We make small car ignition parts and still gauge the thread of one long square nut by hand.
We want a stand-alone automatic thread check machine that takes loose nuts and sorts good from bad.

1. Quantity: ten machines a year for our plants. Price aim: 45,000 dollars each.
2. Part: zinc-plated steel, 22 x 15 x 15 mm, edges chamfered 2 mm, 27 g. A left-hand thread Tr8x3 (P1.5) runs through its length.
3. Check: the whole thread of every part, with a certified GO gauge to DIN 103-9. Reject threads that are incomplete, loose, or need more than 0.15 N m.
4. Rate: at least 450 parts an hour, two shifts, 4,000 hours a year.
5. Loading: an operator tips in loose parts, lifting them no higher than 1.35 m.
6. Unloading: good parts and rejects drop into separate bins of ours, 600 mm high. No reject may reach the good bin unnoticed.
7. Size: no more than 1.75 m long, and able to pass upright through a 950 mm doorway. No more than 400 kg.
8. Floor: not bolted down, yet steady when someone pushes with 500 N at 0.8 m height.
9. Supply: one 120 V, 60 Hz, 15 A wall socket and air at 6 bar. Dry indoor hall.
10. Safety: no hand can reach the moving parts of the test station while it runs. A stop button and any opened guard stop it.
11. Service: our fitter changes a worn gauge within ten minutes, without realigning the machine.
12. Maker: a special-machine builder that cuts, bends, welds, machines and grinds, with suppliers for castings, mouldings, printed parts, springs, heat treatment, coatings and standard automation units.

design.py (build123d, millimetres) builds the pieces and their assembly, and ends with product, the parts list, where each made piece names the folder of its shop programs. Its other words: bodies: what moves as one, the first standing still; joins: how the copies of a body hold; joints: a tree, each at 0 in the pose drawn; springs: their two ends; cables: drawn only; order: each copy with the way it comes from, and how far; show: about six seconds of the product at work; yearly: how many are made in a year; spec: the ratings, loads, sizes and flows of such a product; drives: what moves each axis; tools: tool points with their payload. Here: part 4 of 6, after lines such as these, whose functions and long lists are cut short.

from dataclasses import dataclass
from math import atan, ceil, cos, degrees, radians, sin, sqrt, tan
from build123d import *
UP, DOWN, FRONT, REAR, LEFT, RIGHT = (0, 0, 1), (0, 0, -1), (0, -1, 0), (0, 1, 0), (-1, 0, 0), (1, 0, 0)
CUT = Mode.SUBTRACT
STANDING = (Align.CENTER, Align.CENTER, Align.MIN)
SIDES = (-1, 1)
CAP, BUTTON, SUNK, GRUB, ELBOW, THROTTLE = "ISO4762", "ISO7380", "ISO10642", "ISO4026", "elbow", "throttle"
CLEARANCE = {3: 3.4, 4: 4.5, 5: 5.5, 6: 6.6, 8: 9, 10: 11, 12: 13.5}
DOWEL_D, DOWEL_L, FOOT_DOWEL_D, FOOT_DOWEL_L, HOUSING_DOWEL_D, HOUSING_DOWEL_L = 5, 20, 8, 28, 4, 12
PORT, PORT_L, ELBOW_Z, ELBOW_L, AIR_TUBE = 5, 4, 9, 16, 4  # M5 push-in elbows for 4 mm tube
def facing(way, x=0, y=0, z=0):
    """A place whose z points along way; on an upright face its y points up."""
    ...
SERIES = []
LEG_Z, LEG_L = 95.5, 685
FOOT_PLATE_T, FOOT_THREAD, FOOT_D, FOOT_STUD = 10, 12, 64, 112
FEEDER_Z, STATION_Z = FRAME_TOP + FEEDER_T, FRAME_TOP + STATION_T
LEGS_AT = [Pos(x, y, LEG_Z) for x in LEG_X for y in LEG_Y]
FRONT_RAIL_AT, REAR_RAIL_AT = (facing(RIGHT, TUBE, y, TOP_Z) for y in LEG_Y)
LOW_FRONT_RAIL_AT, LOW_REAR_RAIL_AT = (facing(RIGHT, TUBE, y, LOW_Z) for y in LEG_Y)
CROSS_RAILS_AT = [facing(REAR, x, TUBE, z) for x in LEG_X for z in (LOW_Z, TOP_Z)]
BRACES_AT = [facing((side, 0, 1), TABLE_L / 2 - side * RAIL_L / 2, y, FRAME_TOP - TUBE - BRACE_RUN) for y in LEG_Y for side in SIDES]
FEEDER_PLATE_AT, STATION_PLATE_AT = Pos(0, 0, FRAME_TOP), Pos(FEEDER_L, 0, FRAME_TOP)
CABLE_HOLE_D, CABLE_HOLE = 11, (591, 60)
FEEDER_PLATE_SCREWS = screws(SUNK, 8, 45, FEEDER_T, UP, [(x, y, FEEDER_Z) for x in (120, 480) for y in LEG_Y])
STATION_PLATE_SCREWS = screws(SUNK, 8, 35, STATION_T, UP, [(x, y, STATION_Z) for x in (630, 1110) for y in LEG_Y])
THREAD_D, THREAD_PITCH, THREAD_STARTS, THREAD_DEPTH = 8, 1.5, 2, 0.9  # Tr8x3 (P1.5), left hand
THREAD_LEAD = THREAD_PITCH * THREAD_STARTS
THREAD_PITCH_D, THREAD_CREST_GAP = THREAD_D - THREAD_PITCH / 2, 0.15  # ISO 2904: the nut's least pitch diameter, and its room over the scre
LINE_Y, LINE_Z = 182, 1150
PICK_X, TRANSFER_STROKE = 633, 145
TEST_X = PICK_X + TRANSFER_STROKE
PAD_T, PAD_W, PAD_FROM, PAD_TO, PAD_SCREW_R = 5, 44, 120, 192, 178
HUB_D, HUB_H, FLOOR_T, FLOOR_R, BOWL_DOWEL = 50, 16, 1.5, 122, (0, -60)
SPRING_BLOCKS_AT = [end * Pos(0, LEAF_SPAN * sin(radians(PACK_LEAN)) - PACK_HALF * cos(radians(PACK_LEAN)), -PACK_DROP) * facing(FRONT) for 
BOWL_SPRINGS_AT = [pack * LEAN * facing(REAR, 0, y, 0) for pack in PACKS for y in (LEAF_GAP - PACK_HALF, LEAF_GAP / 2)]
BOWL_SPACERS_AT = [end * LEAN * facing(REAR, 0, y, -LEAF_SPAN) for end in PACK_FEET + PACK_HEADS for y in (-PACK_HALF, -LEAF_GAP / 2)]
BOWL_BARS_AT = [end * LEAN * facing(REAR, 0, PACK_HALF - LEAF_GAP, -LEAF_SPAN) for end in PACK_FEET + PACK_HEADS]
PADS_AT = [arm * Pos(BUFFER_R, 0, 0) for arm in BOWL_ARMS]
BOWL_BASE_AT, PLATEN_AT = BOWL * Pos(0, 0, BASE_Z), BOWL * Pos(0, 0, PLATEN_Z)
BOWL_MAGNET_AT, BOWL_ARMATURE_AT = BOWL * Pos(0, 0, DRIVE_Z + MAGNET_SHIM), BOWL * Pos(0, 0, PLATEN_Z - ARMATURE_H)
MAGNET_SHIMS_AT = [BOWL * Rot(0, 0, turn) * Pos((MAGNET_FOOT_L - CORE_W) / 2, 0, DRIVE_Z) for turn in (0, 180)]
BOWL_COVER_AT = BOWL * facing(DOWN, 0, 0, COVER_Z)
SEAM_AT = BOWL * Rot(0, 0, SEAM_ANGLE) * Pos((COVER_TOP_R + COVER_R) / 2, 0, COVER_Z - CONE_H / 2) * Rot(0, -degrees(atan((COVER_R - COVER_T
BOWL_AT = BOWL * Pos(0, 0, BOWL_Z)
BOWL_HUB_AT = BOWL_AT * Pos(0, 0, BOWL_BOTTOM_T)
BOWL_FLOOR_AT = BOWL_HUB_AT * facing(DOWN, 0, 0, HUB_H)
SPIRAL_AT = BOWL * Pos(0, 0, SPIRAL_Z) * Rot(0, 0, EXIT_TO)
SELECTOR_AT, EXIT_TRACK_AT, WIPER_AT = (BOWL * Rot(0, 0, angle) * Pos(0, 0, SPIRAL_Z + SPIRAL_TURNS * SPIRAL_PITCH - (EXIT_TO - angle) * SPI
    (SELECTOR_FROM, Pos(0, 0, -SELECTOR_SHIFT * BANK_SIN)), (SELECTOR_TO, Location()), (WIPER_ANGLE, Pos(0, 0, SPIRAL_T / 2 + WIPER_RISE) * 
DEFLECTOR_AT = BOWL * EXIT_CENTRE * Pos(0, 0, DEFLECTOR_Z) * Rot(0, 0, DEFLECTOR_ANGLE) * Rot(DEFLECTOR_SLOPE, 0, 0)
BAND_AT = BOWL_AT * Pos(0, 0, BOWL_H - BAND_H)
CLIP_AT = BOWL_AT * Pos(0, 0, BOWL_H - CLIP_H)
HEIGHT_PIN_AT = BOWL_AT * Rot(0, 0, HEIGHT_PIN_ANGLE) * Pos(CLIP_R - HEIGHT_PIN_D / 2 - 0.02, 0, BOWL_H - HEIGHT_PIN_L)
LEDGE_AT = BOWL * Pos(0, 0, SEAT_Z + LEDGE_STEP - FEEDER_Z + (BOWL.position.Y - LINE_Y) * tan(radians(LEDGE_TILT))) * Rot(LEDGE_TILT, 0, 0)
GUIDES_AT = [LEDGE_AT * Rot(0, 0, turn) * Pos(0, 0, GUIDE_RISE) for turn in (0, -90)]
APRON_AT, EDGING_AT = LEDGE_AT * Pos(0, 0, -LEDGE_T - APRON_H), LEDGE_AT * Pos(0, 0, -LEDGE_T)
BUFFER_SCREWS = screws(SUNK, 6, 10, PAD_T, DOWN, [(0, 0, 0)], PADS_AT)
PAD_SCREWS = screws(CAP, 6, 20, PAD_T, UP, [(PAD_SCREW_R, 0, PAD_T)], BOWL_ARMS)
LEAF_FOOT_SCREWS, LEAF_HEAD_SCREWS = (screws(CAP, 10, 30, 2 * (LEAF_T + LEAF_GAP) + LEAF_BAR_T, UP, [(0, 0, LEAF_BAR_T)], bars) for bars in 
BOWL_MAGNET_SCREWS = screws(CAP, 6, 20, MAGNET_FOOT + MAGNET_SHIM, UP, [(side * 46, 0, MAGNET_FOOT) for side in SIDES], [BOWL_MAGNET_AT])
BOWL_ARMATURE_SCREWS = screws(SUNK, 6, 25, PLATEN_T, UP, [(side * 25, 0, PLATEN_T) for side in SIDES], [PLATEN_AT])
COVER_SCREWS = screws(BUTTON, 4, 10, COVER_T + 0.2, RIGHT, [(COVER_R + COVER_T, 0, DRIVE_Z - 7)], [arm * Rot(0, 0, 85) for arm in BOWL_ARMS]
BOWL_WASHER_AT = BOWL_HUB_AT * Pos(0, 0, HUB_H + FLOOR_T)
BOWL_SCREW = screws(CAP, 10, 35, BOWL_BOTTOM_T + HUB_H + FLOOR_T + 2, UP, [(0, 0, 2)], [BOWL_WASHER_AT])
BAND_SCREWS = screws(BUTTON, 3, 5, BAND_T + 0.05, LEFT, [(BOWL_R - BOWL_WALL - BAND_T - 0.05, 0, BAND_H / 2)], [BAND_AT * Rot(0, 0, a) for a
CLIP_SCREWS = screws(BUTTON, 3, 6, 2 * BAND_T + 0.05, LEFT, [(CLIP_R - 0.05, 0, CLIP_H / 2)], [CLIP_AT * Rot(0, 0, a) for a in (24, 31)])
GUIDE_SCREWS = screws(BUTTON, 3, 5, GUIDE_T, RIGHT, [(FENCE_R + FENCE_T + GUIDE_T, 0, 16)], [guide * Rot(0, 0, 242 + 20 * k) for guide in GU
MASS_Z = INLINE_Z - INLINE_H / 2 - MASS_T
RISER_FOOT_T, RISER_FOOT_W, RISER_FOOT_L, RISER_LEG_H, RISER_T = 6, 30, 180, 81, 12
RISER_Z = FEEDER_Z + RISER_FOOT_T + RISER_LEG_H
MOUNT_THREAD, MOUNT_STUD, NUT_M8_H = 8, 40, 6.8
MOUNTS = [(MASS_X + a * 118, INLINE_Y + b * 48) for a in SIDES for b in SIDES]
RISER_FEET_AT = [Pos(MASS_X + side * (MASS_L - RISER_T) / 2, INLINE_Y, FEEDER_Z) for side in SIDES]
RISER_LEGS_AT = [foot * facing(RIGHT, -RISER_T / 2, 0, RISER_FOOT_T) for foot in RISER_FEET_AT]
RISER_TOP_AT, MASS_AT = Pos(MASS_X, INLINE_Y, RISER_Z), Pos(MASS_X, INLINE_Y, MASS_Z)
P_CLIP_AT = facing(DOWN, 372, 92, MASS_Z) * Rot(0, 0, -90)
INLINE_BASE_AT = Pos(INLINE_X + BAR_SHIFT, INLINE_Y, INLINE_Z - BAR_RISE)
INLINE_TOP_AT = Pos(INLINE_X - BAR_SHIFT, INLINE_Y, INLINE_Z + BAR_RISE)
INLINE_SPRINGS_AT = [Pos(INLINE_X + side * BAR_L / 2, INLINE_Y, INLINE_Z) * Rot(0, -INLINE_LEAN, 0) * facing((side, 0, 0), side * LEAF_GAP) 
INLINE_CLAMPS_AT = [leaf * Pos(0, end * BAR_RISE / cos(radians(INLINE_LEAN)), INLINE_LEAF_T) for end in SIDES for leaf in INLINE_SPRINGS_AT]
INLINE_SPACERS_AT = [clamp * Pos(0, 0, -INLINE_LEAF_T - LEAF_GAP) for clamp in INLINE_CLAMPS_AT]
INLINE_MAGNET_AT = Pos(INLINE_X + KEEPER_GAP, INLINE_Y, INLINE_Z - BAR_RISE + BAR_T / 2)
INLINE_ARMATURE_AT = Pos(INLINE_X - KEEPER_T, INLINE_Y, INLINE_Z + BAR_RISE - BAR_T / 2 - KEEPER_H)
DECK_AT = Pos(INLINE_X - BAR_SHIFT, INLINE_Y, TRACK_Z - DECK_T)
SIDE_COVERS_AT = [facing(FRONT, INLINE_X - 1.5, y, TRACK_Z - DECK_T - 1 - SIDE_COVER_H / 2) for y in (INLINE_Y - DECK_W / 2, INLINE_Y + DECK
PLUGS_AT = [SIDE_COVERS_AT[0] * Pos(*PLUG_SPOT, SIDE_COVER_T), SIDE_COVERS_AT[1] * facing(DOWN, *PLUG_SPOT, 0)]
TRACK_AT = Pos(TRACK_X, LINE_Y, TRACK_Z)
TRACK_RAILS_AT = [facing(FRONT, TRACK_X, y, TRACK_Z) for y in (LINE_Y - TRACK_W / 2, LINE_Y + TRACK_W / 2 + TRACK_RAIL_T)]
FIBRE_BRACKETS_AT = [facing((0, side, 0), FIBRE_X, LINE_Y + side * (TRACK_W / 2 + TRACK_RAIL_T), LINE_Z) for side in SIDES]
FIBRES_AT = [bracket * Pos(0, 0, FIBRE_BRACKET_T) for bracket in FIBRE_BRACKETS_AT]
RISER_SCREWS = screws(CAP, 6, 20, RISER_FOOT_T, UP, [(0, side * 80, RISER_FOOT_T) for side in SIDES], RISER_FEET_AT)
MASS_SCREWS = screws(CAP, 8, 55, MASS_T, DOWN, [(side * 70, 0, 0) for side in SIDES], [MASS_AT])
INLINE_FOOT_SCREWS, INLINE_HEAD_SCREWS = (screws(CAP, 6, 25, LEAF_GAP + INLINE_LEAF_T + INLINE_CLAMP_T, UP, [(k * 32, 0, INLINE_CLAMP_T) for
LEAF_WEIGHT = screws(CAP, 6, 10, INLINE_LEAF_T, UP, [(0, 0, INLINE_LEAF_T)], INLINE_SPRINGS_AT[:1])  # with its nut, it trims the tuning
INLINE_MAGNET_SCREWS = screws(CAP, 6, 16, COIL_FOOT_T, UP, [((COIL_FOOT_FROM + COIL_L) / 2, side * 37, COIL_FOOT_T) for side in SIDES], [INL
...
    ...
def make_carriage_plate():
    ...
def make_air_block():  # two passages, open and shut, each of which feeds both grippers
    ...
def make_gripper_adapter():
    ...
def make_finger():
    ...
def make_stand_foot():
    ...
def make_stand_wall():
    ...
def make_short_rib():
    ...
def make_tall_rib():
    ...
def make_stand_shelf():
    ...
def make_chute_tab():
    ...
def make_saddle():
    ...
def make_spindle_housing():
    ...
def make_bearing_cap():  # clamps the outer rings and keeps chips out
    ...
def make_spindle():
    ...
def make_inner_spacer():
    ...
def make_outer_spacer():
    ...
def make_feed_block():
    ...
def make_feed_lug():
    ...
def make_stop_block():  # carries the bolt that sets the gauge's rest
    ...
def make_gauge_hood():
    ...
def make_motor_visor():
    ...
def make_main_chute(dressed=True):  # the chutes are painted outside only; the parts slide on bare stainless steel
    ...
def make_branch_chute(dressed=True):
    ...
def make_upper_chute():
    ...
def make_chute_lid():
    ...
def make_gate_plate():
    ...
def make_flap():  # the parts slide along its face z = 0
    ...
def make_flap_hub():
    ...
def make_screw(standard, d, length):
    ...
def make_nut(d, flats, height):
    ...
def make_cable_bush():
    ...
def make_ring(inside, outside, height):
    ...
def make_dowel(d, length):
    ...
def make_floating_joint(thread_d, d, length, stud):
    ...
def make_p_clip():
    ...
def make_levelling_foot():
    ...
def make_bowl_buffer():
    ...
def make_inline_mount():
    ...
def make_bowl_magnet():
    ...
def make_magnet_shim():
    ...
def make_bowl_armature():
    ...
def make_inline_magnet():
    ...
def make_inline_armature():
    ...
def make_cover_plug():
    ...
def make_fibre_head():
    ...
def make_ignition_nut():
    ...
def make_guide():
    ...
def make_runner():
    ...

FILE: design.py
def round_cylinder(piston, stroke, length, cap_d, cap_l, nose_d, nose_l, rod):
    """A round air cylinder's body: its shoulder lies on z = 0, its rod leaves toward +z."""
    barrel, end = piston / 2 + 0.7, (length - stroke - PISTON_H) / 2
    turned([(rod / 2 + 0.03, nose_l), (nose_d / 2, nose_l), (nose_d / 2, 0), (cap_d / 2, 0), (cap_d / 2, -cap_l), (barrel, -cap_l), (barrel, cap_l - length), (cap_d / 2, cap_l - length),
            (cap_d / 2, -length), (0, -length), (0, end - length), (piston / 2, end - length), (piston / 2, -end), (rod / 2 + 0.03, -end)])


def piston_rod(piston, stroke, length, rod, out, extended=0):
    z = extended - (length + stroke + PISTON_H) / 2
    pin(piston - 0.06, PISTON_H, (0, 0, z))
    pin(rod, out + extended - z, (0, 0, z))


def make_clamp_cylinder():
    with BuildPart() as part:
        round_cylinder(CLAMP_BORE, CLAMP_STROKE, CLAMP_BODY_L, CLAMP_CAP_D, CLAMP_CAP_L, NOSE_D, NOSE_L, CLAMP_ROD)
        block(-CLAMP_CAP_D, 1 - CLAMP_CAP_D / 2, -CLAMP_CAP_D, CLAMP_CAP_D, -CLAMP_BODY_L, 0, CUT)
        pin(NOSE_D, 8, (0, 0, -CLAMP_BODY_L), DOWN)
        socket(CLAMP_PORTS, CLAMP_CYLINDER_AT)
    return part.part


def make_clamp_rod():
    with BuildPart() as part:
        piston_rod(CLAMP_BORE, CLAMP_STROKE, CLAMP_BODY_L, CLAMP_ROD, CLAMP_ROD_OUT)
    return part.part


def make_switch_band():
    with BuildPart() as part:
        turned(oblong(CLAMP_BORE / 2 + 0.7, CLAMP_BORE / 2 + 1.2, -5, 5))
    return part.part


def make_band_switch():
    with BuildPart() as part:
        block(-4, 4, -CLAMP_BORE / 2 - 8.7, -CLAMP_BORE / 2 - 1.2, -13, 13)
    return part.part


def make_feed_cylinder():
    with BuildPart() as part:
        round_cylinder(FEED_BORE, FEED_STROKE, FEED_BODY_L, FEED_CAP_D, 12, FEED_NOSE, FEED_BLOCK_T, FEED_ROD)
        socket(FEED_PORTS, FEED_CYLINDER_AT)
    return part.part


def make_feed_rod():
    with BuildPart() as part:
        piston_rod(FEED_BORE, FEED_STROKE, FEED_BODY_L, FEED_ROD, FEED_ROD_OUT, FEED_STROKE)
    return part.part


def make_rodless_body():
    with BuildPart() as part:
        block(0, SLIDE_L, 1 - SLIDE_H / 2, SLIDE_H / 2 - 1, 0, SLIDE_BODY_T)
        for x in (0, SLIDE_L - SLIDE_END):
            block(x, x + SLIDE_END, -SLIDE_H / 2, SLIDE_H / 2, 0, SLIDE_T)
        for side in SIDES:
            block(SLIDE_END, SLIDE_L - SLIDE_END, side * 17, side * 23, SLIDE_BODY_T, SLIDE_BODY_T + 6)  # guide rails
            block(SLIDE_END, SLIDE_L - SLIDE_END, side * 10, side * 13, SLIDE_BODY_T - 3, SLIDE_BODY_T, CUT)
            block(SLIDE_END, SLIDE_L - SLIDE_END, side * 33, side * 37, SLIDE_BODY_T - 4, SLIDE_BODY_T, CUT)
            block(SLIDE_END, SLIDE_L - SLIDE_END, side * (SLIDE_H / 2 - 5), side * SLIDE_H / 2, SLIDE_BODY_T / 2 - 2, SLIDE_BODY_T / 2 + 2, CUT)  # switch grooves
        pin(SLIDE_BORE, SLIDE_L - 2 * SLIDE_END, (SLIDE_END, 0, SLIDE_BODY_T / 2), RIGHT, CUT)
        block(SLIDE_END, SLIDE_L - SLIDE_END, -2.05, 2.05, SLIDE_BODY_T / 2, SLIDE_BODY_T, CUT)
        clear(SLIDE_SCREWS, SLIDE_AT, sink=7)
        for series in SLIDE_PORTS:
            socket(series, SLIDE_AT)
    return part.part


def make_rodless_table():
    x0, x1 = SLIDE_END, SLIDE_END + SLIDE_TABLE_L
    with BuildPart() as part:
        block(x0, x1, -40, 40, SLIDE_BODY_T + 1, SLIDE_TOP)
        for side in SIDES:
            block(x0, x1, side * 16.95, side * 23.05, 0, SLIDE_BODY_T + 6.05, CUT)
        pin(SLIDE_BORE - 0.06, SLIDE_TABLE_L, (x0, 0, SLIDE_BODY_T / 2), RIGHT)
        block(x0 + 60, x1 - 60, -2, 2, SLIDE_BODY_T / 2, SLIDE_TOP)
        socket(CARRIAGE_SCREWS, SLIDE_AT)
    return part.part


def make_groove_switch():
    with BuildPart() as part:
        Box(4, 22, 4, align=STANDING)
    return part.part


LIFT_END = (LIFT_H - LIFT_STROKE - PISTON_H) / 2


def make_lift_body():
    with BuildPart() as part:
        plate(oblong(-LIFT_W / 2, LIFT_W / 2, -LIFT_T / 2, LIFT_T / 2, 2), LIFT_H)
        for x in (-33, -22, -6, 6):
            block(x - 2, x + 2, -LIFT_T / 2, 4 - LIFT_T / 2, 0, LIFT_H, CUT)  # switch grooves
        for side in SIDES:
            block(side * (LIFT_W / 2 - 3), side * LIFT_W, -3, 3, 0, LIFT_H, CUT)
            pin(LIFT_ROD + 0.06, LIFT_H, (side * LIFT_ROD_PITCH / 2, 0, 0), UP, CUT)
        pin(LIFT_BORE, LIFT_STROKE + PISTON_H, (0, 0, LIFT_END), UP, CUT)
        pin(LIFT_ROD + 0.06, LIFT_END, mode=CUT)
        clear(LIFT_SCREWS, LIFTS_AT[0], 0, sink=6)
        socket(LIFT_PORTS, LIFTS_AT[0], 0)
    return part.part


def make_lift_rods():
    foot = -LIFT_PLATE_GAP - LIFT_PLATE_T
    with BuildPart() as part:
        plate(oblong(1 - LIFT_W / 2, LIFT_W / 2 - 1, 3 - LIFT_T / 2, LIFT_T / 2 - 3, 2), LIFT_PLATE_T, Plane.XY.offset(foot))
        for side in SIDES:
            pin(LIFT_ROD, LIFT_PLATE_GAP + LIFT_H + LIFT_ROD_OUT, (side * LIFT_ROD_PITCH / 2, 0, -LIFT_PLATE_GAP))
        pin(LIFT_ROD, LIFT_PLATE_GAP + LIFT_END + LIFT_STROKE, (0, 0, -LIFT_PLATE_GAP))
        pin(LIFT_BORE - 0.06, PISTON_H, (0, 0, LIFT_END + LIFT_STROKE))
        socket(ADAPTER_SCREWS, LIFTS_AT[0], 0)
    return part.part


def make_gripper_body():
    with BuildPart() as part:
        plate(oblong(-GRIPPER_T / 2, GRIPPER_T / 2, -GRIPPER_W / 2, GRIPPER_W / 2, 1.5), GRIPPER_H, Plane.XY.offset(GRIPPER_GUIDE_H))
        block(-10, 10, -GRIPPER_GUIDE_W / 2, GRIPPER_GUIDE_W / 2, 0, GRIPPER_GUIDE_H)
        reach = GRIP_OPEN + GRIP_JAW_T
        block(-GRIP_JAW_W / 2 - 0.03, GRIP_JAW_W / 2 + 0.03, -reach, reach, 0, 7, CUT)
        block(-7.03, 7.03, -reach, reach, 2.97, 7.03, CUT)
        for a in SIDES:
            for b in SIDES:
                block(a * (GRIPPER_T / 2 - 4), a * GRIPPER_T, b * 7, b * 11, GRIPPER_GUIDE_H, GRIPPER_GUIDE_H + GRIPPER_H, CUT)  # switch grooves
        socket(GRIPPER_SCREWS, GRIPPERS_AT[0], 0)
        socket(GRIPPER_PORTS, GRIPPERS_AT[0], 0)
    return part.part


def make_gripper_jaw():
    with BuildPart() as part:
        block(-GRIP_JAW_W / 2, GRIP_JAW_W / 2, GRIP_OPEN, GRIP_OPEN + GRIP_JAW_T, -GRIP_JAW_H, 3)
        block(-7, 7, GRIP_STROKE + 1, GRIP_OPEN + GRIP_JAW_T, 3, 7)  # its slide, which the piston pushes
        socket(FINGER_SCREWS, GRIP_JAWS_AT[0], 0)
    return part.part


def make_rotary_body():
    with BuildPart() as part:
        block(-ROTARY_W / 2, ROTARY_W / 2, -ROTARY_FRONT, ROTARY_BACK, 0, ROTARY_H)
        for side in SIDES:
            pin(BARREL_D, ROTARY_REACH, (0, BARREL_Y, ROTARY_H / 2), (side, 0, 0))
            block(side * (ROTARY_REACH - 10), side * ROTARY_REACH, BARREL_Y - 15, BARREL_Y + 15, ROTARY_H / 2 - 15, ROTARY_H / 2 + 15)
            pin(12, 5, (side * ROTARY_REACH, BARREL_Y, ROTARY_H / 2), (side, 0, 0))
            pin(6, 14, (side * ROTARY_REACH, BARREL_Y, ROTARY_H / 2), (side, 0, 0))  # stroke screw
            for a in SIDES:
                for b in SIDES:
                    pin(3, ROTARY_REACH + 2, (0, BARREL_Y + a * 11.5, ROTARY_H / 2 + b * 11.5), (side, 0, 0))  # tie rods
            block(side * (GATE_SWITCH_X - 14), side * (GATE_SWITCH_X + 14), BARREL_Y, BARREL_Y + BARREL_D / 2 + 4, ROTARY_H / 2 - 4, ROTARY_H / 2 + 4)  # switch rail
            block(side * (GATE_SWITCH_X - 14), side * (GATE_SWITCH_X + 14), BARREL_Y + BARREL_D / 2, ROTARY_BACK, ROTARY_H / 2 - 2, ROTARY_H / 2 + 2, CUT)
            pin(7, 4, (side * 5.5, 11, ROTARY_H), DOWN, CUT)  # the cover's sunk screws
            pin(5, 0.8, (side * 18, -8, ROTARY_H))
        pin(GATE_SHAFT + 0.06, ROTARY_H, mode=CUT)
        pin(18.1, 16.1, (0, 0, ROTARY_H / 2 - 8.05), UP, CUT)
        socket(ROTARY_SCREWS, ROTARY_AT)
        socket(ROTARY_PORTS, ROTARY_AT)
    return part.part


def make_rotary_shaft():
    low = FLAP_Z + HUB_RISE + FLAP_HUB_L - GATE_SHAFT_IN - ROTARY_Z
    with BuildPart() as part:
        pin(GATE_SHAFT, ROTARY_H - 2 - low, (0, 0, low))
        pin(18, 16, (0, 0, ROTARY_H / 2 - 8))  # pinion
        with Locations(ROTARY_AT.inverse() * FLAP_HUB_AT):
            block(-GATE_SHAFT, -GATE_SHAFT_FLAT, -GATE_SHAFT, GATE_SHAFT, 0, FLAP_HUB_L, CUT)  # the flat for the set screw
    return part.part


def make_servo_stator():
    with BuildPart() as part:
        Box(MOTOR_W, MOTOR_W, MOTOR_L, align=STANDING)
        for a in SIDES:
            for b in SIDES:
                block(a * 12, a * MOTOR_W, b * 12, b * MOTOR_W, 5, MOTOR_L, CUT)
        pin(MOTOR_PILOT, MOTOR_PILOT_H, way=DOWN)
        for z in (48, 78):
            block(-8, 8, -MOTOR_W / 2 - 8, 0, z, z + 16)  # power and encoder sockets
        pin(MOTOR_SHAFT + 0.06, 80, (0, 0, -MOTOR_PILOT_H), UP, CUT)
        pin(20.4, 50.2, (0, 0, 11.9), UP, CUT)
        clear(MOTOR_SCREWS, MOTOR_AT)
    return part.part


def make_servo_rotor():
    with BuildPart() as part:
        pin(MOTOR_SHAFT, MOTOR_SHAFT_L + 76, (0, 0, -MOTOR_SHAFT_L))
        pin(20, 50, (0, 0, 12))
    return part.part


def make_coupling():
    with BuildPart() as part:
        r, bellows = COUPLING_D / 2, COUPLING_D / 2 - 1.5
        turned([(TAIL_D / 2, 0), (r, 0), (r, 9), (bellows, 9), (bellows, COUPLING_L - 9), (r, COUPLING_L - 9), (r, COUPLING_L), (MOTOR_SHAFT / 2, COUPLING_L), (MOTOR_SHAFT / 2, 13), (TAIL_D / 2, 13)])
    return part.part


def make_collet_chuck():
    with BuildPart() as part:
        turned([(GAUGE_SHANK / 2, 0), (COLLET_D / 2 - 1, 0), (COLLET_D / 2, 1), (COLLET_D / 2, COLLET_L - 3), (CHUCK_SHANK / 2, COLLET_L), (CHUCK_SHANK / 2, CHUCK_L), (0, CHUCK_L), (0, GAUGE_SHANK_L + 1), (GAUGE_SHANK / 2, GAUGE_SHANK_L + 1)])
        pin(FLOAT_D, FLOAT_TO - FLOAT_FROM, (0, 0, FLOAT_FROM))
    return part.part


def make_thread_gauge():  # GO plug to DIN 103-9: tooth and groove are equal at the nut's least pitch diameter
    neck, shank, root = GAUGE_THREAD_L, GAUGE_THREAD_L + GAUGE_NECK_L, THREAD_D / 2 - THREAD_DEPTH
    floor, mouth = (THREAD_PITCH / 4 + (r - THREAD_PITCH_D / 2) * tan(radians(15)) for r in (root, root + THREAD_DEPTH + 0.2))
    with BuildPart() as turn:
        groove = outline([(root, -floor), (root + THREAD_DEPTH + 0.2, -mouth), (root + THREAD_DEPTH + 0.2, mouth), (root, floor)], Plane.XZ)
        sweep(groove, Edge.make_helix(THREAD_LEAD, THREAD_LEAD, root, lefthand=True), is_frenet=True)
    with BuildPart() as part:
        turned([(0, 0), (root - 0.2, 0), (THREAD_D / 2, THREAD_DEPTH + 0.2), (THREAD_D / 2, neck - 1.15), (GAUGE_NECK_D / 2, neck), (GAUGE_NECK_D / 2, shank), (GAUGE_SHANK / 2, shank),
                (GAUGE_SHANK / 2, shank + GAUGE_SHANK_L - 0.4), (GAUGE_SHANK / 2 - 0.4, shank + GAUGE_SHANK_L), (0, shank + GAUGE_SHANK_L)])
        for k in range(-THREAD_STARTS, ceil(neck / THREAD_PITCH) + 1):
            with Locations((0, 0, k * THREAD_PITCH)):
                add(turn.part, mode=CUT)
    return part.part


def make_scale():
    with BuildPart() as part:
        Box(SCALE_L, SCALE_W, SCALE_T, align=STANDING)
    return part.part


def make_read_head():
    with BuildPart() as part:
        Box(READER_L, SCALE_W + 2, READER_H, align=STANDING)
        socket(READER_SCREWS, READER_AT)
    return part.part


def make_part_sensor():
    with BuildPart() as part:
        plate(oblong(-EYE_W / 2, EYE_W / 2, -EYE_L / 2, EYE_L / 2, 2), EYE_H)
        pin(8, 2, (0, -EYE_L / 2, LINE_Z - EYE_AT.position.Z), FRONT)
        socket(EYE_SCREWS, EYE_AT)
    return part.part


def make_stop_bolt():  # its origin is the face of the pad
    with BuildPart() as part:
        pin(STOP_HEAD - 0.2, STOP_PAD_T)
        hexagon(STOP_HEAD, STOP_PAD_T, STOP_PAD_T + STOP_HEAD_H)
        pin(STOP_BOLT, STOP_BOLT_L, (0, 0, STOP_PAD_T + STOP_HEAD_H))
    return part.part


def make_reject_sensor():
    with BuildPart() as part:
        pin(REJECT_SENSOR_D, REJECT_SENSOR_L, (0, 0, -REJECT_SENSOR_IN))
    return part.part


def island_port(valve, outlet):
    return (valve - (VALVES - 1) / 2) * VALVE_PITCH, ISLAND_H / 2, 20 + 14 * outlet


def make_valve_island():
    with BuildPart() as part:
        block(-65, 65, -ISLAND_H / 2, ISLAND_H / 2, 0, 10)
        for k in range(VALVES):
            x = island_port(k, 0)[0]
            block(x - 6.5, x + 6.5, -ISLAND_H / 2, ISLAND_H / 2, 10, ISLAND_T)
            for outlet in (0, 1):
                pin(AIR_TUBE + 0.1, 10, island_port(k, outlet), FRONT, CUT)
        pin(20, 34, (0, -ISLAND_H / 2, 22), FRONT)  # precision regulator of the gauge feed
        clear(ISLAND_SCREWS, ISLAND_AT)
    return part.part


def make_check_block():
    with BuildPart() as part:
        block(-6.5, 6.5, 0, CHECK_H, 10, ISLAND_T)
        pin(RELEASE_D, 1.5, (0, CHECK_H / 2, ISLAND_T))  # release screw, which vents both sides
        block(-RELEASE_D, RELEASE_D, CHECK_H / 2 - 0.5, CHECK_H / 2 + 0.5, ISLAND_T + 0.5, ISLAND_T + 2, CUT)
        for outlet in (0, 1):
            pin(AIR_TUBE + 0.1, 10, (0, CHECK_H, island_port(0, outlet)[2]), FRONT, CUT)
    return part.part


def hub_port(k):
    return 7.5 * SIDES[k % 2], (k // 2 - 2) * 15, HUB_T + 6


def make_sensor_hub():
    with BuildPart() as part:
        plate(oblong(-HUB_W / 2, HUB_W / 2, -HUB_L / 2, HUB_L / 2, 3), 6)
        plate(oblong(-HUB_W / 2, HUB_W / 2, 10 - HUB_L / 2, HUB_L / 2 - 10, 3), HUB_T)
        for k in range(HUB_PORTS):
            pin(9, 7, hub_port(k), DOWN)  # M8 plugs
        clear(SENSOR_HUB_SCREWS, SENSOR_HUB_AT)
    return part.part

def make_air_unit():
    with BuildPart() as part:
        block(-22, 22, 0, 98, 0, 3)
        block(-22, 22, -20, 25, 0, 72)
        pin(34, 40, (0, 25, 48), REAR)  # regulator knob
        pin(38, 95, (0, -20, 48), FRONT)  # filter bowl
        pin(12, 16, (0, -115, 48), FRONT)
        pin(40, 18, (0, 2, 72))  # pressure gauge
        block(22, 62, -20, 50, 26, 70)  # lockable soft-start and dump valve with pressure switch
        clear(AIR_UNIT_SCREWS, AIR_UNIT_AT)
    return part.part


# ================================================================ Bought: guard fittings
def hinge_leaf(side, series):
    """Every other knuckle is this leaf's; the pin runs up z."""
    step, outer = HINGE_L / KNUCKLES, HINGE_PIN + 2 * HINGE_T
    block(HINGE_PIN / 2, outer / 2, 0, side * HINGE_LEAF, 0, HINGE_L)
    pin(outer + 0.6, HINGE_L, mode=CUT)
    for k in range(side < 0, KNUCKLES, 2):
        pin(outer, step - 0.1, (0, 0, k * step + 0.05))
        block(HINGE_PIN / 2, outer / 2, 0, side * outer, k * step + 0.05, (k + 1) * step - 0.05)
    clear(series, HINGE_AT)


def make_hinge_fixed_leaf():
    with BuildPart() as part:
        hinge_leaf(1, HINGE_POST_SCREWS)
        pin(HINGE_PIN, HINGE_L)
    return part.part


def make_hinge_moving_leaf():
    with BuildPart() as part:
        hinge_leaf(-1, HINGE_DOOR_SCREWS)
        pin(HINGE_PIN + 0.06, HINGE_L, mode=CUT)
    return part.part


def make_door_knob():
    with BuildPart() as part:
        turned([(0, 0), (9, 0), (8, 9), (KNOB_D / 2, 13, 4), (KNOB_D / 2, 29, 9), (0, 31)])
        socket(KNOB_SCREW, KNOB_AT)
    return part.part


def make_interlock():
    with BuildPart() as part:
        Box(LOCK_W, LOCK_W, LOCK_H, align=(Align.MIN, Align.CENTER, Align.MIN))
        fillet(part.edges(), 2.5)
        block(LOCK_W - 3, LOCK_W, -LOCK_W, LOCK_W, 64, 68, CUT)
        block(0, 16, -4, 4, KEY_Z - LOCK_Z - 7.5, KEY_Z - LOCK_Z + 7.5, CUT)
        clear(LOCK_SCREWS, LOCK_AT, sink=6)
    return part.part


def make_interlock_gland():
    with BuildPart() as part:
        hexagon(24, -10, 0)
        turned([(3.6, -32), (8, -32), (12, -26), (12, -10), (3.6, -10)])
    return part.part


def make_interlock_key():
    with BuildPart() as part:
        block(0, 4, -7, 7, -18, 18)
        block(0, POST + LOCK_PLATE_T + 14, -1.5, 1.5, -7, 7)
        socket(KEY_SCREWS, KEY_AT)
    return part.part


# ================================================================ Bought: enclosures and electrics
def make_button_box():
    with BuildPart() as part:
        plate(oblong(-BOX_L / 2, BOX_L / 2, -BOX_W / 2, BOX_W / 2, 3), BOX_H)
        block(-BOX_L / 2 - BOX_FLANGE, BOX_L / 2 + BOX_FLANGE, -BOX_W / 2, BOX_W / 2, 0, BOX_WALL)
        block(BOX_WALL - BOX_L / 2, BOX_L / 2 - BOX_WALL, BOX_WALL - BOX_W / 2, BOX_W / 2 - BOX_WALL, BOX_WALL, BOX_H, CUT)
        pin(22, 14, way=DOWN)  # cable hub
        Hole(5)
        clear(BOX_SCREWS, BOX_AT)
    return part.part


def make_button_lid():
    with BuildPart() as part:
        plate(oblong(-BOX_L / 2 - BOX_WALL, BOX_L / 2 + BOX_WALL, -BOX_W / 2 - BOX_WALL, BOX_W / 2 + BOX_WALL, 4.5), BOX_LID_H, Plane.XY.offset(BOX_H + BOX_WALL - BOX_LID_H))
        plate(oblong(-BOX_L / 2, BOX_L / 2, -BOX_W / 2, BOX_W / 2, 3), BOX_H, mode=CUT)
        with Locations((0, 0, BOX_H + BOX_WALL)):
            with GridLocations(BUTTON_PITCH, 0, 4, 1):
                Hole(BUTTON_HOLE / 2)
            with GridLocations(BOX_L - 14, BOX_W - 14, 2, 2):
                Cylinder(3.5, 2, align=STANDING)  # its captive screws
    return part.part


def make_operator():
    with BuildPart() as part:
        turned([(0, -14), (15, -14), (15, 0), (20, 0), (20, 5), (17.5, 7), (17.5, 18), (13, 18), (13, 12), (0, 12)])
    return part.part


def make_contact_block():
    with BuildPart() as part:
        turned([(15, 0), (19, 0), (19, -16), (0, -16), (0, -14 + BOX_WALL), (15, -14 + BOX_WALL)])
        block(-14, 14, -19, 19, -48, -16)
    return part.part


def make_guarded_cap():
    with BuildPart() as part:
        pin(25, 22, (0, 0, 12))
        turned(oblong(15, 17, 18, 40))
        turned(oblong(12, 17, 18, 20))
        for k in range(6):
            pin(9, 5, (14 * cos(radians(60 * k)), 14 * sin(radians(60 * k)), 31), (cos(radians(60 * k)), sin(radians(60 * k)), 0), CUT)
    return part.part


def make_mushroom_cap():
    with BuildPart() as part:
        turned([(0, 12), (12.5, 12), (12.5, 24), (21, 24), (21, 32, 4), (0, 35)])
    return part.part


def make_flush_cap():
    with BuildPart() as part:
        pin(25, 8, (0, 0, 12))
    return part.part


def make_lamp_lens():
    with BuildPart() as part:
        turned([(0, 12), (12.5, 12), (12.5, 18), (14.5, 18), (14, 39, 5), (0, 41)])
    return part.part


def make_control_case():
    with BuildPart() as part:
        block(0, CONTROL_L, 0, CONTROL_W, 0, CONTROL_H)
        fillet(part.edges().filter_by(Axis.X).group_by(Axis.Z)[-1], 3)
        block(-CONTROL_EAR, CONTROL_L + CONTROL_EAR, 30, CONTROL_W, 0, BOX_WALL)
        block(BOX_WALL, CONTROL_L - BOX_WALL, BOX_WALL, CONTROL_W - BOX_WALL, BOX_WALL, CONTROL_H - BOX_WALL, CUT)
        for x, y in ROCKERS:
            block(x - 7, x + 7, y - 11, y + 11, CONTROL_H - 2, CONTROL_H, CUT)
        for x, y in DIALS:
            pin(6, 2, (x, y, CONTROL_H), DOWN, CUT)
        for y, z, cord in CORD_GRIPS:
            pin(cord + 7, CORD_GRIP_L, (CONTROL_L, y, z), RIGHT)
            pin(cord, CORD_GRIP_L + 2, (CONTROL_L + CORD_GRIP_L, y, z), LEFT, CUT)
        for x in (3, CONTROL_L - 3):  # the lid's seams
            block(x - 0.4, x + 0.4, 0, 0.6, BOX_WALL, CONTROL_H, CUT)
            block(x - 0.4, x + 0.4, 0, CONTROL_W, CONTROL_H - 0.6, CONTROL_H, CUT)
        pin(6, 1.8, (CONTROL_L / 2, 0, CONTROL_H - 8), FRONT)  # and its screw
        clear(CONTROL_SCREWS, CONTROL_AT)
    return part.part


def make_control_board():  # two triac channels on their heat sinks, each with a 24 V run input
    with BuildPart() as part:
        block(10, CONTROL_L - 10, 10, CONTROL_W - 10, 10, 11.6)
        for x in (CONTROL_L / 4, 3 * CONTROL_L / 4):
            block(x - 20, x + 20, 50, 70, 11.6, 45)
            pin(16, 22, (x, 28, 11.6))
        for x in (15, CONTROL_L - 15):
            for y in (15, CONTROL_W - 15):
                pin(6, 10 - BOX_WALL, (x, y, BOX_WALL))
    return part.part


def make_rocker():
    with BuildPart() as part:
        block(-7, 7, -11, 11, -18, 0)
        plate([(-13, 0), (13, 0), (13, 2), (9, 5), (-9, 2.5), (-13, 2)], 17, Plane.YZ.offset(-8.5))
    return part.part


def make_dial():
    with BuildPart() as part:
        turned([(0, -14), (10, -14), (10, -BOX_WALL), (3, -BOX_WALL), (3, 0), (11, 0), (11, 3), (8, 5), (7.5, 19, 2), (0, 19)])
    return part.part


def make_fibre_amplifier():
    with BuildPart() as part:
        block(-18, 18, -22, 22, 0, 3)
        plate([(-22, 3), (22, 3), (22, 44), (4, 44), (-22, 22)], 16, Plane.YZ.offset(-8))
        pin(10, 9, (0, 13, 44))
        clear(AMPLIFIER_SCREWS, AMPLIFIER_AT)
    return part.part


def make_earth_lug():
    with BuildPart() as part:
        Cylinder(5, EARTH_LUG_T, align=STANDING)
        block(-2, 2, -EARTH_LUG_L, 0, 0, EARTH_LUG_T)
        pin(4.5, 10, (0, -EARTH_LUG_L, 2.5), REAR)  # its crimp barrel
        Hole(CLEARANCE[5] / 2)
    return part.part


def make_cabinet():
    with BuildPart() as part:
        plate(oblong(-CABINET_L / 2, CABINET_L / 2, 0, CABINET_H, 3), CABINET_D)
        block(CABINET_WALL - CABINET_L / 2, CABINET_L / 2 - CABINET_WALL, CABINET_WALL, CABINET_H - CABINET_WALL, CABINET_WALL, CABINET_D - CABINET_WALL, CUT)
        block(18 - CABINET_L / 2, CABINET_L / 2 - 18, 18, CABINET_H - 18, CABINET_D - 2, CABINET_D, CUT)
        for place in seats(PANEL_SCREWS, CABINET_AT):
            pin(14, PANEL_RISE, (place.position.X, place.position.Y, 0))
        socket(PANEL_SCREWS, CABINET_AT)
        clear(CABINET_SCREWS, CABINET_AT)
        clear(BOND_SCREW, CABINET_AT)
        bore([CABINET_AT.inverse() * place for place in GLANDS_AT], [(GLAND_D / 2 + 0.2, -2), (GLAND_D / 2 + 0.2, 1)])
        bore([CABINET_AT.inverse() * ISOLATOR_AT], [(11.15, -2), (11.15, 1)])
    return part.part


def make_cabinet_door():
    with BuildPart() as part:
        plate(oblong(4 - CABINET_L / 2, CABINET_L / 2 - 4, 4, CABINET_H - 4, 3), CABINET_DOOR, Plane.XY.offset(CABINET_D))
        block(5.2 - CABINET_L / 2, CABINET_L / 2 - 5.2, 5.2, CABINET_H - 5.2, CABINET_D, CABINET_D + CABINET_DOOR - 1.2, CUT)
        for y in (CABINET_H / 5, 4 * CABINET_H / 5):
            pin(26, 6, (CABINET_L / 2 - 40, y, CABINET_D + CABINET_DOOR))  # quarter-turn latches
            pin(10, 60, (2 - CABINET_L / 2, y - 30, CABINET_D + 5), REAR)  # hinges
    return part.part


def make_din_rail():  # EN 60715 top-hat rail 35 x 7.5
    half = [(13.5, 0), (13.5, DIN_H - 1), (DIN_W / 2, DIN_H - 1), (DIN_W / 2, DIN_H), (12.5, DIN_H), (12.5, 1)]
    with BuildPart() as part:
        plate(half + [(-y, z) for y, z in half[::-1]], DIN_L, Plane.YZ.offset(-DIN_L / 2))
        clear(DIN_SCREWS, DIN_RAILS_AT[0], 0)
    return part.part


def make_rail_device(width, height, depth):  # its clip takes the 35 mm top-hat rail
    with BuildPart() as part:
        block(-width / 2, width / 2, -height / 2, height / 2, 0, 0.7 * depth)
        block(-width / 2, width / 2, -0.3 * height, 0.3 * height, 0, depth)
        for side in SIDES:
            block(-width / 2, width / 2, side * DIN_W / 2, side * (DIN_W / 2 + 4), -3, 0)
            block(-width / 2, width / 2, side * (DIN_W / 2 - 0.6), side * (DIN_W / 2 + 4), -3, -1)
    return part.part


def make_servo_drive():
    with BuildPart() as part:
        block(-22, 22, -94, 94, 0, 3)
        block(-22, 22, -80, 80, 0, 110)
        for y in (-50, 0, 50):
            block(-8, 8, y - 18, y + 18, 110, 118)
        clear(AMP_SCREWS, AMP_AT)
    return part.part


def make_isolator_handle():
    with BuildPart() as part:
        turned([(0, -12), (11, -12), (11, 0), (20, 0), (20, 12), (14, 20), (0, 20)])
        block(-5, 5, -26, 18, 20, 38)
    return part.part


def make_isolator_block():
    with BuildPart() as part:
        Box(44, 48, 50, align=(Align.CENTER, Align.CENTER, Align.MAX))
        pin(22, 12 - CABINET_WALL, way=DOWN, mode=CUT)
    return part.part


# ================================================================ Assembly
SCREW_NAMES = {CAP: "Cap screw", BUTTON: "Button screw", SUNK: "Countersunk screw", GRUB: "Set screw"}


def screw_name(series):
    return {ELBOW: "Push-in elbow", THROTTLE: "Flow control"}.get(series.standard) or f"{SCREW_NAMES[series.standard]} M{series.d}x{series.length}"


def fitted(standard, d=PORT, length=PORT_L):
    """All copies of one screw or fitting."""
    screw = make_screw(standard, d, length)
    return each(screw, [place for series in SERIES if (series.standard, series.d, series.length) == (standard, d, length) for place in series.places])


def each(piece, places):
    return [place * piece for place in places]


def behind(series):
    """Where the nuts of a series' screws sit."""
    return [place * facing(DOWN, 0, 0, -series.grip) for place in series.places]


def wall_nuts(name):
    return [place for kind, place, _ in WALL_NUTS if kind == name]


def inside_wall(place):
    return place * facing(DOWN, 0, 0, -CABINET_WALL)


WALL_NUTS = [*[(f"Rivet nut M{series.d}", place * Pos(0, 0, -series.grip), holder) for series, holders in RIVETED.items() for place, holder in zip(series.places, holders)],
             *[(f"Clinch nut M{series.d}", place, holder) for series, holders in CLINCHED.items() for place, holder in zip(behind(series), holders)]]
MOUNT_NUTS_AT = [Pos(x, y, z) for z in (RISER_Z + RISER_T, RISER_Z - NUT_M8_H) for x, y in MOUNTS]
LIFT_SWITCHES_AT = [lift * facing(FRONT, x, 4 - LIFT_T / 2, z) for lift in LIFTS_AT for x, z in ((6, LIFT_H - 20), (-6, 20))]
SLIDE_SWITCHES_AT = [SLIDE_AT * facing(REAR, x, SLIDE_H / 2 - 5, SLIDE_BODY_T / 2) * Rot(0, 0, 90) for x in (SLIDE_END + 14, SLIDE_L - SLIDE_END - 14)]
GRIPPER_SWITCHES_AT = [gripper * facing((-side, 0, 0), -side * (GRIPPER_T / 2 - 4), 9, 30) for gripper, side in zip(GRIPPERS_AT, SIDES)]
GATE_SWITCHES_AT = [ROTARY_AT * facing(REAR, side * GATE_SWITCH_X, BARREL_Y + BARREL_D / 2, ROTARY_H / 2) * Rot(0, 0, 90) for side in SIDES]
BAND_SWITCHES_AT = [CLAMP_CYLINDER_AT * Pos(0, 0, z) for z in (-CLAMP_CAP_L - 16, CLAMP_CAP_L + 16 - CLAMP_BODY_L)]
RAM_NUT_AT, FEED_NUT_AT = CLAMP_JOINT_AT * Pos(0, 0, CLAMP_JOINT[2]), FEED_JOINT_AT * Pos(0, 0, FEED_JOINT[2])
STOP_NUT_AT = facing(RIGHT, STOP_X + STOP_W / 2, WALL_Y + STOP_RISE, LINE_Z - STOP_DROP)
BLOCKS_AT = [place * Pos(0, 0, -BOX_WALL) for place in BUTTONS_AT]
OUTER_RINGS_AT, INNER_RINGS_AT = ([HEAD, HEAD * Pos(0, 0, BEARING_W + SPACER_L - short)] for short in (0, PRELOAD))

if __name__ == "__main__":
    assembly = Compound(children=[
        *each(make_leg(), LEGS_AT[:3]),  # Leg
        LEGS_AT[3] * make_air_leg(),  # Air leg-1
        FRONT_RAIL_AT * make_front_rail(),  # Front rail-1
        REAR_RAIL_AT * make_rear_rail(),  # Rear rail-1
        LOW_FRONT_RAIL_AT * make_low_front_rail(),  # Low front rail-1
        LOW_REAR_RAIL_AT * make_low_rear_rail(),  # Low rear rail-1
        *each(make_cross_rail(), CROSS_RAILS_AT),  # Cross rail
        *each(make_brace(), BRACES_AT),  # Brace
        *each(make_foot_plate(), [leg * Pos(0, 0, -FOOT_PLATE_T) for leg in LEGS_AT]),  # Foot plate
        *each(make_levelling_foot(), [leg * Pos(0, 0, -LEG_Z) for leg in LEGS_AT]),  # Levelling foot
        *each(make_nut(FOOT_THREAD, 18, 10.8), [leg * facing(DOWN, 0, 0, -FOOT_PLATE_T) for leg in LEGS_AT]),  # Nut M12
        FEEDER_PLATE_AT * make_feeder_plate(),  # Feeder plate-1
        Pos(*CABLE_HOLE, FEEDER_Z) * make_cable_bush(),  # Cable bush-1
        STATION_PLATE_AT * make_station_plate(),  # Station plate-1
        *each(make_bowl_pad(), PADS_AT),  # Bowl pad

        *each(make_bowl_buffer(), [pad * Pos(0, 0, PAD_T) for pad in PADS_AT]),  # Bowl buffer
        BOWL_BASE_AT * make_bowl_base(),  # Bowl base-1
        *each(make_spring_block(), SPRING_BLOCKS_AT),  # Spring block
        *each(make_bowl_spring(), BOWL_SPRINGS_AT),  # Bowl spring
        *each(make_bowl_spring_spacer(), BOWL_SPACERS_AT),  # Bowl spring spacer
        *each(make_bowl_spring_bar(), BOWL_BARS_AT),  # Bowl spring bar
        BOWL_MAGNET_AT * make_bowl_magnet(),  # Bowl magnet-1
        *each(make_magnet_shim(), MAGNET_SHIMS_AT),  # Magnet shim
        BOWL_ARMATURE_AT * make_bowl_armature(),  # Bowl armature-1
        PLATEN_AT * make_bowl_platen(),  # Bowl platen-1
        BOWL_COVER_AT * make_bowl_cover(),  # Bowl cover-1
        SEAM_AT * make_cover_seam(),  # Cover seam-1
        BOWL_AT * make_bowl_bottom(),  # Bowl bottom-1
        BOWL_HUB_AT * make_bowl_hub(),  # Bowl hub-1
        BOWL_FLOOR_AT * make_bowl_floor(),  # Bowl floor-1
        BOWL_AT * make_bowl_wall(),  # Bowl wall-1
        SPIRAL_AT * make_bowl_spiral(),  # Bowl spiral-1
        WIPER_AT * make_bowl_wiper(),  # Bowl wiper-1
        SELECTOR_AT * make_bowl_selector(),  # Bowl selector-1
        EXIT_TRACK_AT * make_exit_track(),  # Exit track-1
        DEFLECTOR_AT * make_bowl_deflector(),  # Bowl deflector-1
        BAND_AT * make_rim_band(),  # Rim band-1
        CLIP_AT * make_band_clip(),  # Band clip-1
        HEIGHT_PIN_AT * make_height_pin(),  # Height pin-1
        LEDGE_AT * make_bowl_ledge(),  # Bowl ledge-1
        LEDGE_AT * make_ledge_kerb(),  # Ledge kerb-1
        LEDGE_AT * make_bowl_fence(),  # Bowl fence-1
        APRON_AT * make_ledge_apron(),  # Ledge apron-1
        EDGING_AT * make_ledge_edging(),  # Ledge edging-1
        *each(make_guide_rail(), GUIDES_AT),  # Guide rail
        BOWL_WASHER_AT * make_ring(10.5, 20, 2),  # Washer M10-1
        *each(make_riser_foot(), RISER_FEET_AT),  # Riser foot
        *each(make_riser_leg(), RISER_LEGS_AT),  # Riser leg
        RISER_TOP_AT * make_riser_top(),  # Riser top-1
        *each(make_inline_mount(), [Pos(x, y, MASS_Z) for x, y in MOUNTS]),  # Inline mount
        *each(make_nut(MOUNT_THREAD, 13, NUT_M8_H), MOUNT_NUTS_AT),  # Nut M8
        MASS_AT * make_counter_mass(),  # Counter mass-1
        MASS_AT * make_mass_plate(),  # Mass plate-1
        P_CLIP_AT * make_p_clip(),  # Cord clip-1
        INLINE_BASE_AT * make_inline_base(),  # Inline base-1
        INLINE_TOP_AT * make_inline_top_bar(),  # Inline top bar-1
        *each(make_inline_spring(), INLINE_SPRINGS_AT),  # Inline spring
        *each(make_inline_spring_spacer(), INLINE_SPACERS_AT),  # Inline spring spacer
        behind(LEAF_WEIGHT)[0] * make_nut(6, 10, 5.2),  # Nut M6-1
        *each(make_inline_spring_bar(), INLINE_CLAMPS_AT),  # Inline spring bar
        INLINE_MAGNET_AT * make_inline_magnet(),  # Inline magnet-1
        INLINE_ARMATURE_AT * make_inline_armature(),  # Inline armature-1
        DECK_AT * make_inline_deck(),  # Inline deck-1
        *each(make_side_cover(), SIDE_COVERS_AT),  # Side cover
        *each(make_cover_plug(), PLUGS_AT),  # Cover plug
        TRACK_AT * make_track_floor(),  # Track floor-1
        *each(make_track_rail(), TRACK_RAILS_AT),  # Track rail
        *each(make_fibre_bracket(), FIBRE_BRACKETS_AT),  # Fibre bracket
        *each(make_fibre_head(), FIBRES_AT),  # Fibre head
        NEST_FOOT_AT * make_nest_foot(),  # Nest foot-1
        NEST_POST_AT * make_nest_post(),  # Nest post-1
        NEST_AT * make_end_nest(),  # End nest-1
        *each(make_ignition_nut(), [Pos(x, LINE_Y, LINE_Z) for x in (PICK_X, TEST_X)]),  # Ignition nut
        COLUMN_FOOT_AT * make_column_foot(),  # Column foot-1
        COLUMN_TUBE_AT * make_column_tube(),  # Column tube-1
        COLUMN_WEB_AT * make_column_web(),  # Column web-1
        COLUMN_CROSS_AT * make_column_cross(),  # Column cross-1
        COLUMN_CAP_AT * make_column_cap(),  # Column cap-1
        *each(make_keeper_block(), KEEPS_AT),  # Keeper block
        FIXTURE_AT * make_fixture(),  # Fixture-1
        *each(make_dowel(DOWEL_D, DOWEL_L), [FIXTURE_AT * Pos(x, y, -DOWEL_L / 2) for x, y in FIXTURE_DOWELS] + [PLATEN_AT * Pos(*BOWL_DOWEL)]),  # Dowel
        *each(make_dowel(FOOT_DOWEL_D, FOOT_DOWEL_L), [place * Pos(0, 0, FOOT_T - FOOT_DOWEL_L) for place in FOOT_DOWELS_AT]),  # Foot dowel
        *each(make_dowel(HOUSING_DOWEL_D, HOUSING_DOWEL_L), [place * Pos(0, 0, -HOUSING_DOWEL_L / 2) for place in HOUSING_DOWELS_AT]),  # Housing dowel
        CLAMP_BASE_AT * make_clamp_base(),  # Clamp base-1
        CLAMP_POST_AT * make_clamp_post(),  # Clamp post-1
        GUSSET_AT * make_clamp_gusset(),  # Clamp gusset-1
        RAMP_AT * make_clamp_ramp(),  # Clamp ramp-1
        NOSE_BLOCK_AT * make_nose_block(),  # Nose block-1
        CLAMP_CYLINDER_AT * make_clamp_cylinder(),  # Clamp cylinder-1
        CLAMP_CYLINDER_AT * make_clamp_rod(),  # Clamp rod-1
        CLAMP_CYLINDER_AT * Pos(0, 0, NOSE_BLOCK_T) * make_nut(NOSE_D, 30, NOSE_NUT_H),  # Nose nut-1
        *each(make_switch_band(), BAND_SWITCHES_AT),  # Switch band
        *each(make_band_switch(), BAND_SWITCHES_AT),  # Band switch
        *each(make_guide(), [CLAMP_GUIDE_AT, FEED_GUIDE_AT]),  # Guide
        *each(make_runner(), [CLAMP_RUNNER_AT, FEED_RUNNER_AT]),  # Runner
        RAM_AT * make_clamp_ram(),  # Clamp ram-1
        CLAMP_JOINT_AT * make_floating_joint(*CLAMP_JOINT),  # Clamp floating joint-1
        RAM_NUT_AT * make_nut(CLAMP_ROD, 13, 4),  # Thin nut M8-1
        JAW_AT * make_clamp_jaw(),  # Clamp jaw-1
        MAST_FOOT_AT * make_mast_foot(),  # Mast foot-1
        MAST_AT * make_mast(),  # Mast-1
        MAST_CAP_AT * make_mast_cap(),  # Mast cap-1
        BEAM_AT * make_slide_beam(),  # Slide beam-1
        ARM_AT * make_sensor_arm(),  # Sensor arm-1
        ARM_SHELF_AT * make_arm_shelf(),  # Arm shelf-1
        EYE_PLATE_AT * make_sensor_plate(),  # Sensor plate-1
        EYE_AT * make_part_sensor(),  # Part sensor-1
        VALVE_PLATE_AT * make_valve_plate(),  # Valve plate-1
        ISLAND_AT * make_valve_island(),  # Valve island-1
        *each(make_check_block(), CHECKS_AT),  # Check block
        SENSOR_HUB_AT * make_sensor_hub(),  # Sensor hub-1
        SLIDE_AT * make_rodless_body(),  # Transfer slide-1
        SLIDE_AT * make_rodless_table(),  # Transfer table-1
        *each(make_groove_switch(), SLIDE_SWITCHES_AT + LIFT_SWITCHES_AT + GRIPPER_SWITCHES_AT + GATE_SWITCHES_AT),  # Reed switch
        CARRIAGE_AT * make_carriage_plate(),  # Carriage plate-1
        TEE_AT * make_air_block(),  # Air block-1
        *each(make_lift_body(), LIFTS_AT),  # Lift body
        *each(make_lift_rods(), LIFTS_AT),  # Lift rods
        *each(make_gripper_adapter(), ADAPTERS_AT),  # Gripper adapter
        *each(make_gripper_body(), GRIPPERS_AT),  # Gripper body
        *each(make_gripper_jaw(), GRIP_JAWS_AT),  # Gripper jaw
        *each(make_finger(), FINGERS_AT),  # Finger
        STAND_FOOT_AT * make_stand_foot(),  # Stand foot-1
        STAND_WALL_AT * make_stand_wall(),  # Stand wall-1
        SHORT_RIB_AT * make_short_rib(),  # Short rib-1
        TALL_RIB_AT * make_tall_rib(),  # Tall rib-1
        STAND_SHELF_AT * make_stand_shelf(),  # Stand shelf-1
        TAB_AT * make_chute_tab(),  # Chute tab-1
        SADDLE_AT * make_saddle(),  # Saddle-1
        HEAD * make_spindle_housing(),  # Spindle housing-1
        HEAD * make_bearing_cap(),  # Bearing cap-1
        HEAD * make_spindle(),  # Spindle-1
        *each(make_ring(BEARING_BORE, 12.5, BEARING_W), INNER_RINGS_AT),  # Bearing inner ring
        *each(make_ring(12.6, BEARING_D, BEARING_W), OUTER_RINGS_AT),  # Bearing outer ring
        HEAD * Pos(0, 0, BEARING_W) * make_inner_spacer(),  # Inner spacer-1
        HEAD * Pos(0, 0, BEARING_W) * make_outer_spacer(),  # Outer spacer-1
        INNER_RINGS_AT[1] * Pos(0, 0, BEARING_W) * make_ring(BEARING_BORE, 11.5, 1),  # Shim ring-1
        INNER_RINGS_AT[1] * Pos(0, 0, BEARING_W + 1) * make_nut(BEARING_BORE, 13, 4),  # Spindle nut-1
        HEAD * Pos(0, 0, COUPLING_Z) * make_coupling(),  # Coupling-1
        MOTOR_AT * make_servo_stator(),  # Servo stator-1
        MOTOR_AT * make_servo_rotor(),  # Servo rotor-1
        CHUCK_AT * make_collet_chuck(),  # Collet chuck-1
        GAUGE_AT * make_thread_gauge(),  # Thread gauge-1
        FEED_CYLINDER_AT * make_feed_block(),  # Feed block-1
        FEED_CYLINDER_AT * make_feed_cylinder(),  # Feed cylinder-1
        FEED_CYLINDER_AT * make_feed_rod(),  # Feed rod-1
        LUG_AT * make_feed_lug(),  # Feed lug-1
        FEED_JOINT_AT * make_floating_joint(*FEED_JOINT),  # Feed floating joint-1
        *each(make_nut(4, 7, 3.2), [FEED_NUT_AT, *behind(HINGE_DOOR_SCREWS), STOP_NUT_AT, *behind(CURTAIN_SCREWS)]),  # Nut M4
        EARTH_LUGS_AT[0] * Pos(0, 0, EARTH_LUG_T) * make_nut(5, 8, 4.7),  # Nut M5-1
        *each(make_ring(CLEARANCE[5], 10, LOCK_WASHER_T), LOCK_WASHERS_AT),  # Lock washer
        *each(make_earth_lug(), EARTH_LUGS_AT),  # Earth lug
        SCALE_AT * make_scale(),  # Encoder scale-1
        READER_AT * make_read_head(),  # Encoder head-1
        STOP_AT * make_stop_block(),  # Stop block-1
        STOP_BOLT_AT * make_stop_bolt(),  # Stop bolt-1
        HOOD_AT * make_gauge_hood(),  # Gauge hood-1
        VISOR_AT * make_motor_visor(),  # Motor visor-1
        CHUTE * make_main_chute(),  # Main chute-1
        BRANCH * make_branch_chute(),  # Branch chute-1
        DROP * make_upper_chute(),  # Upper chute-1
        LID_AT * make_chute_lid(),  # Chute lid-1
        GATE_PLATE_AT * make_gate_plate(),  # Gate plate-1
        ROTARY_AT * make_rotary_body(),  # Gate actuator-1
        ROTARY_AT * make_rotary_shaft(),  # Gate shaft-1
        FLAP_HUB_AT * make_flap_hub(),  # Flap hub-1
        FLAP_AT * make_flap(),  # Flap-1
        REJECT_SENSOR_AT * make_reject_sensor(),  # Reject sensor-1
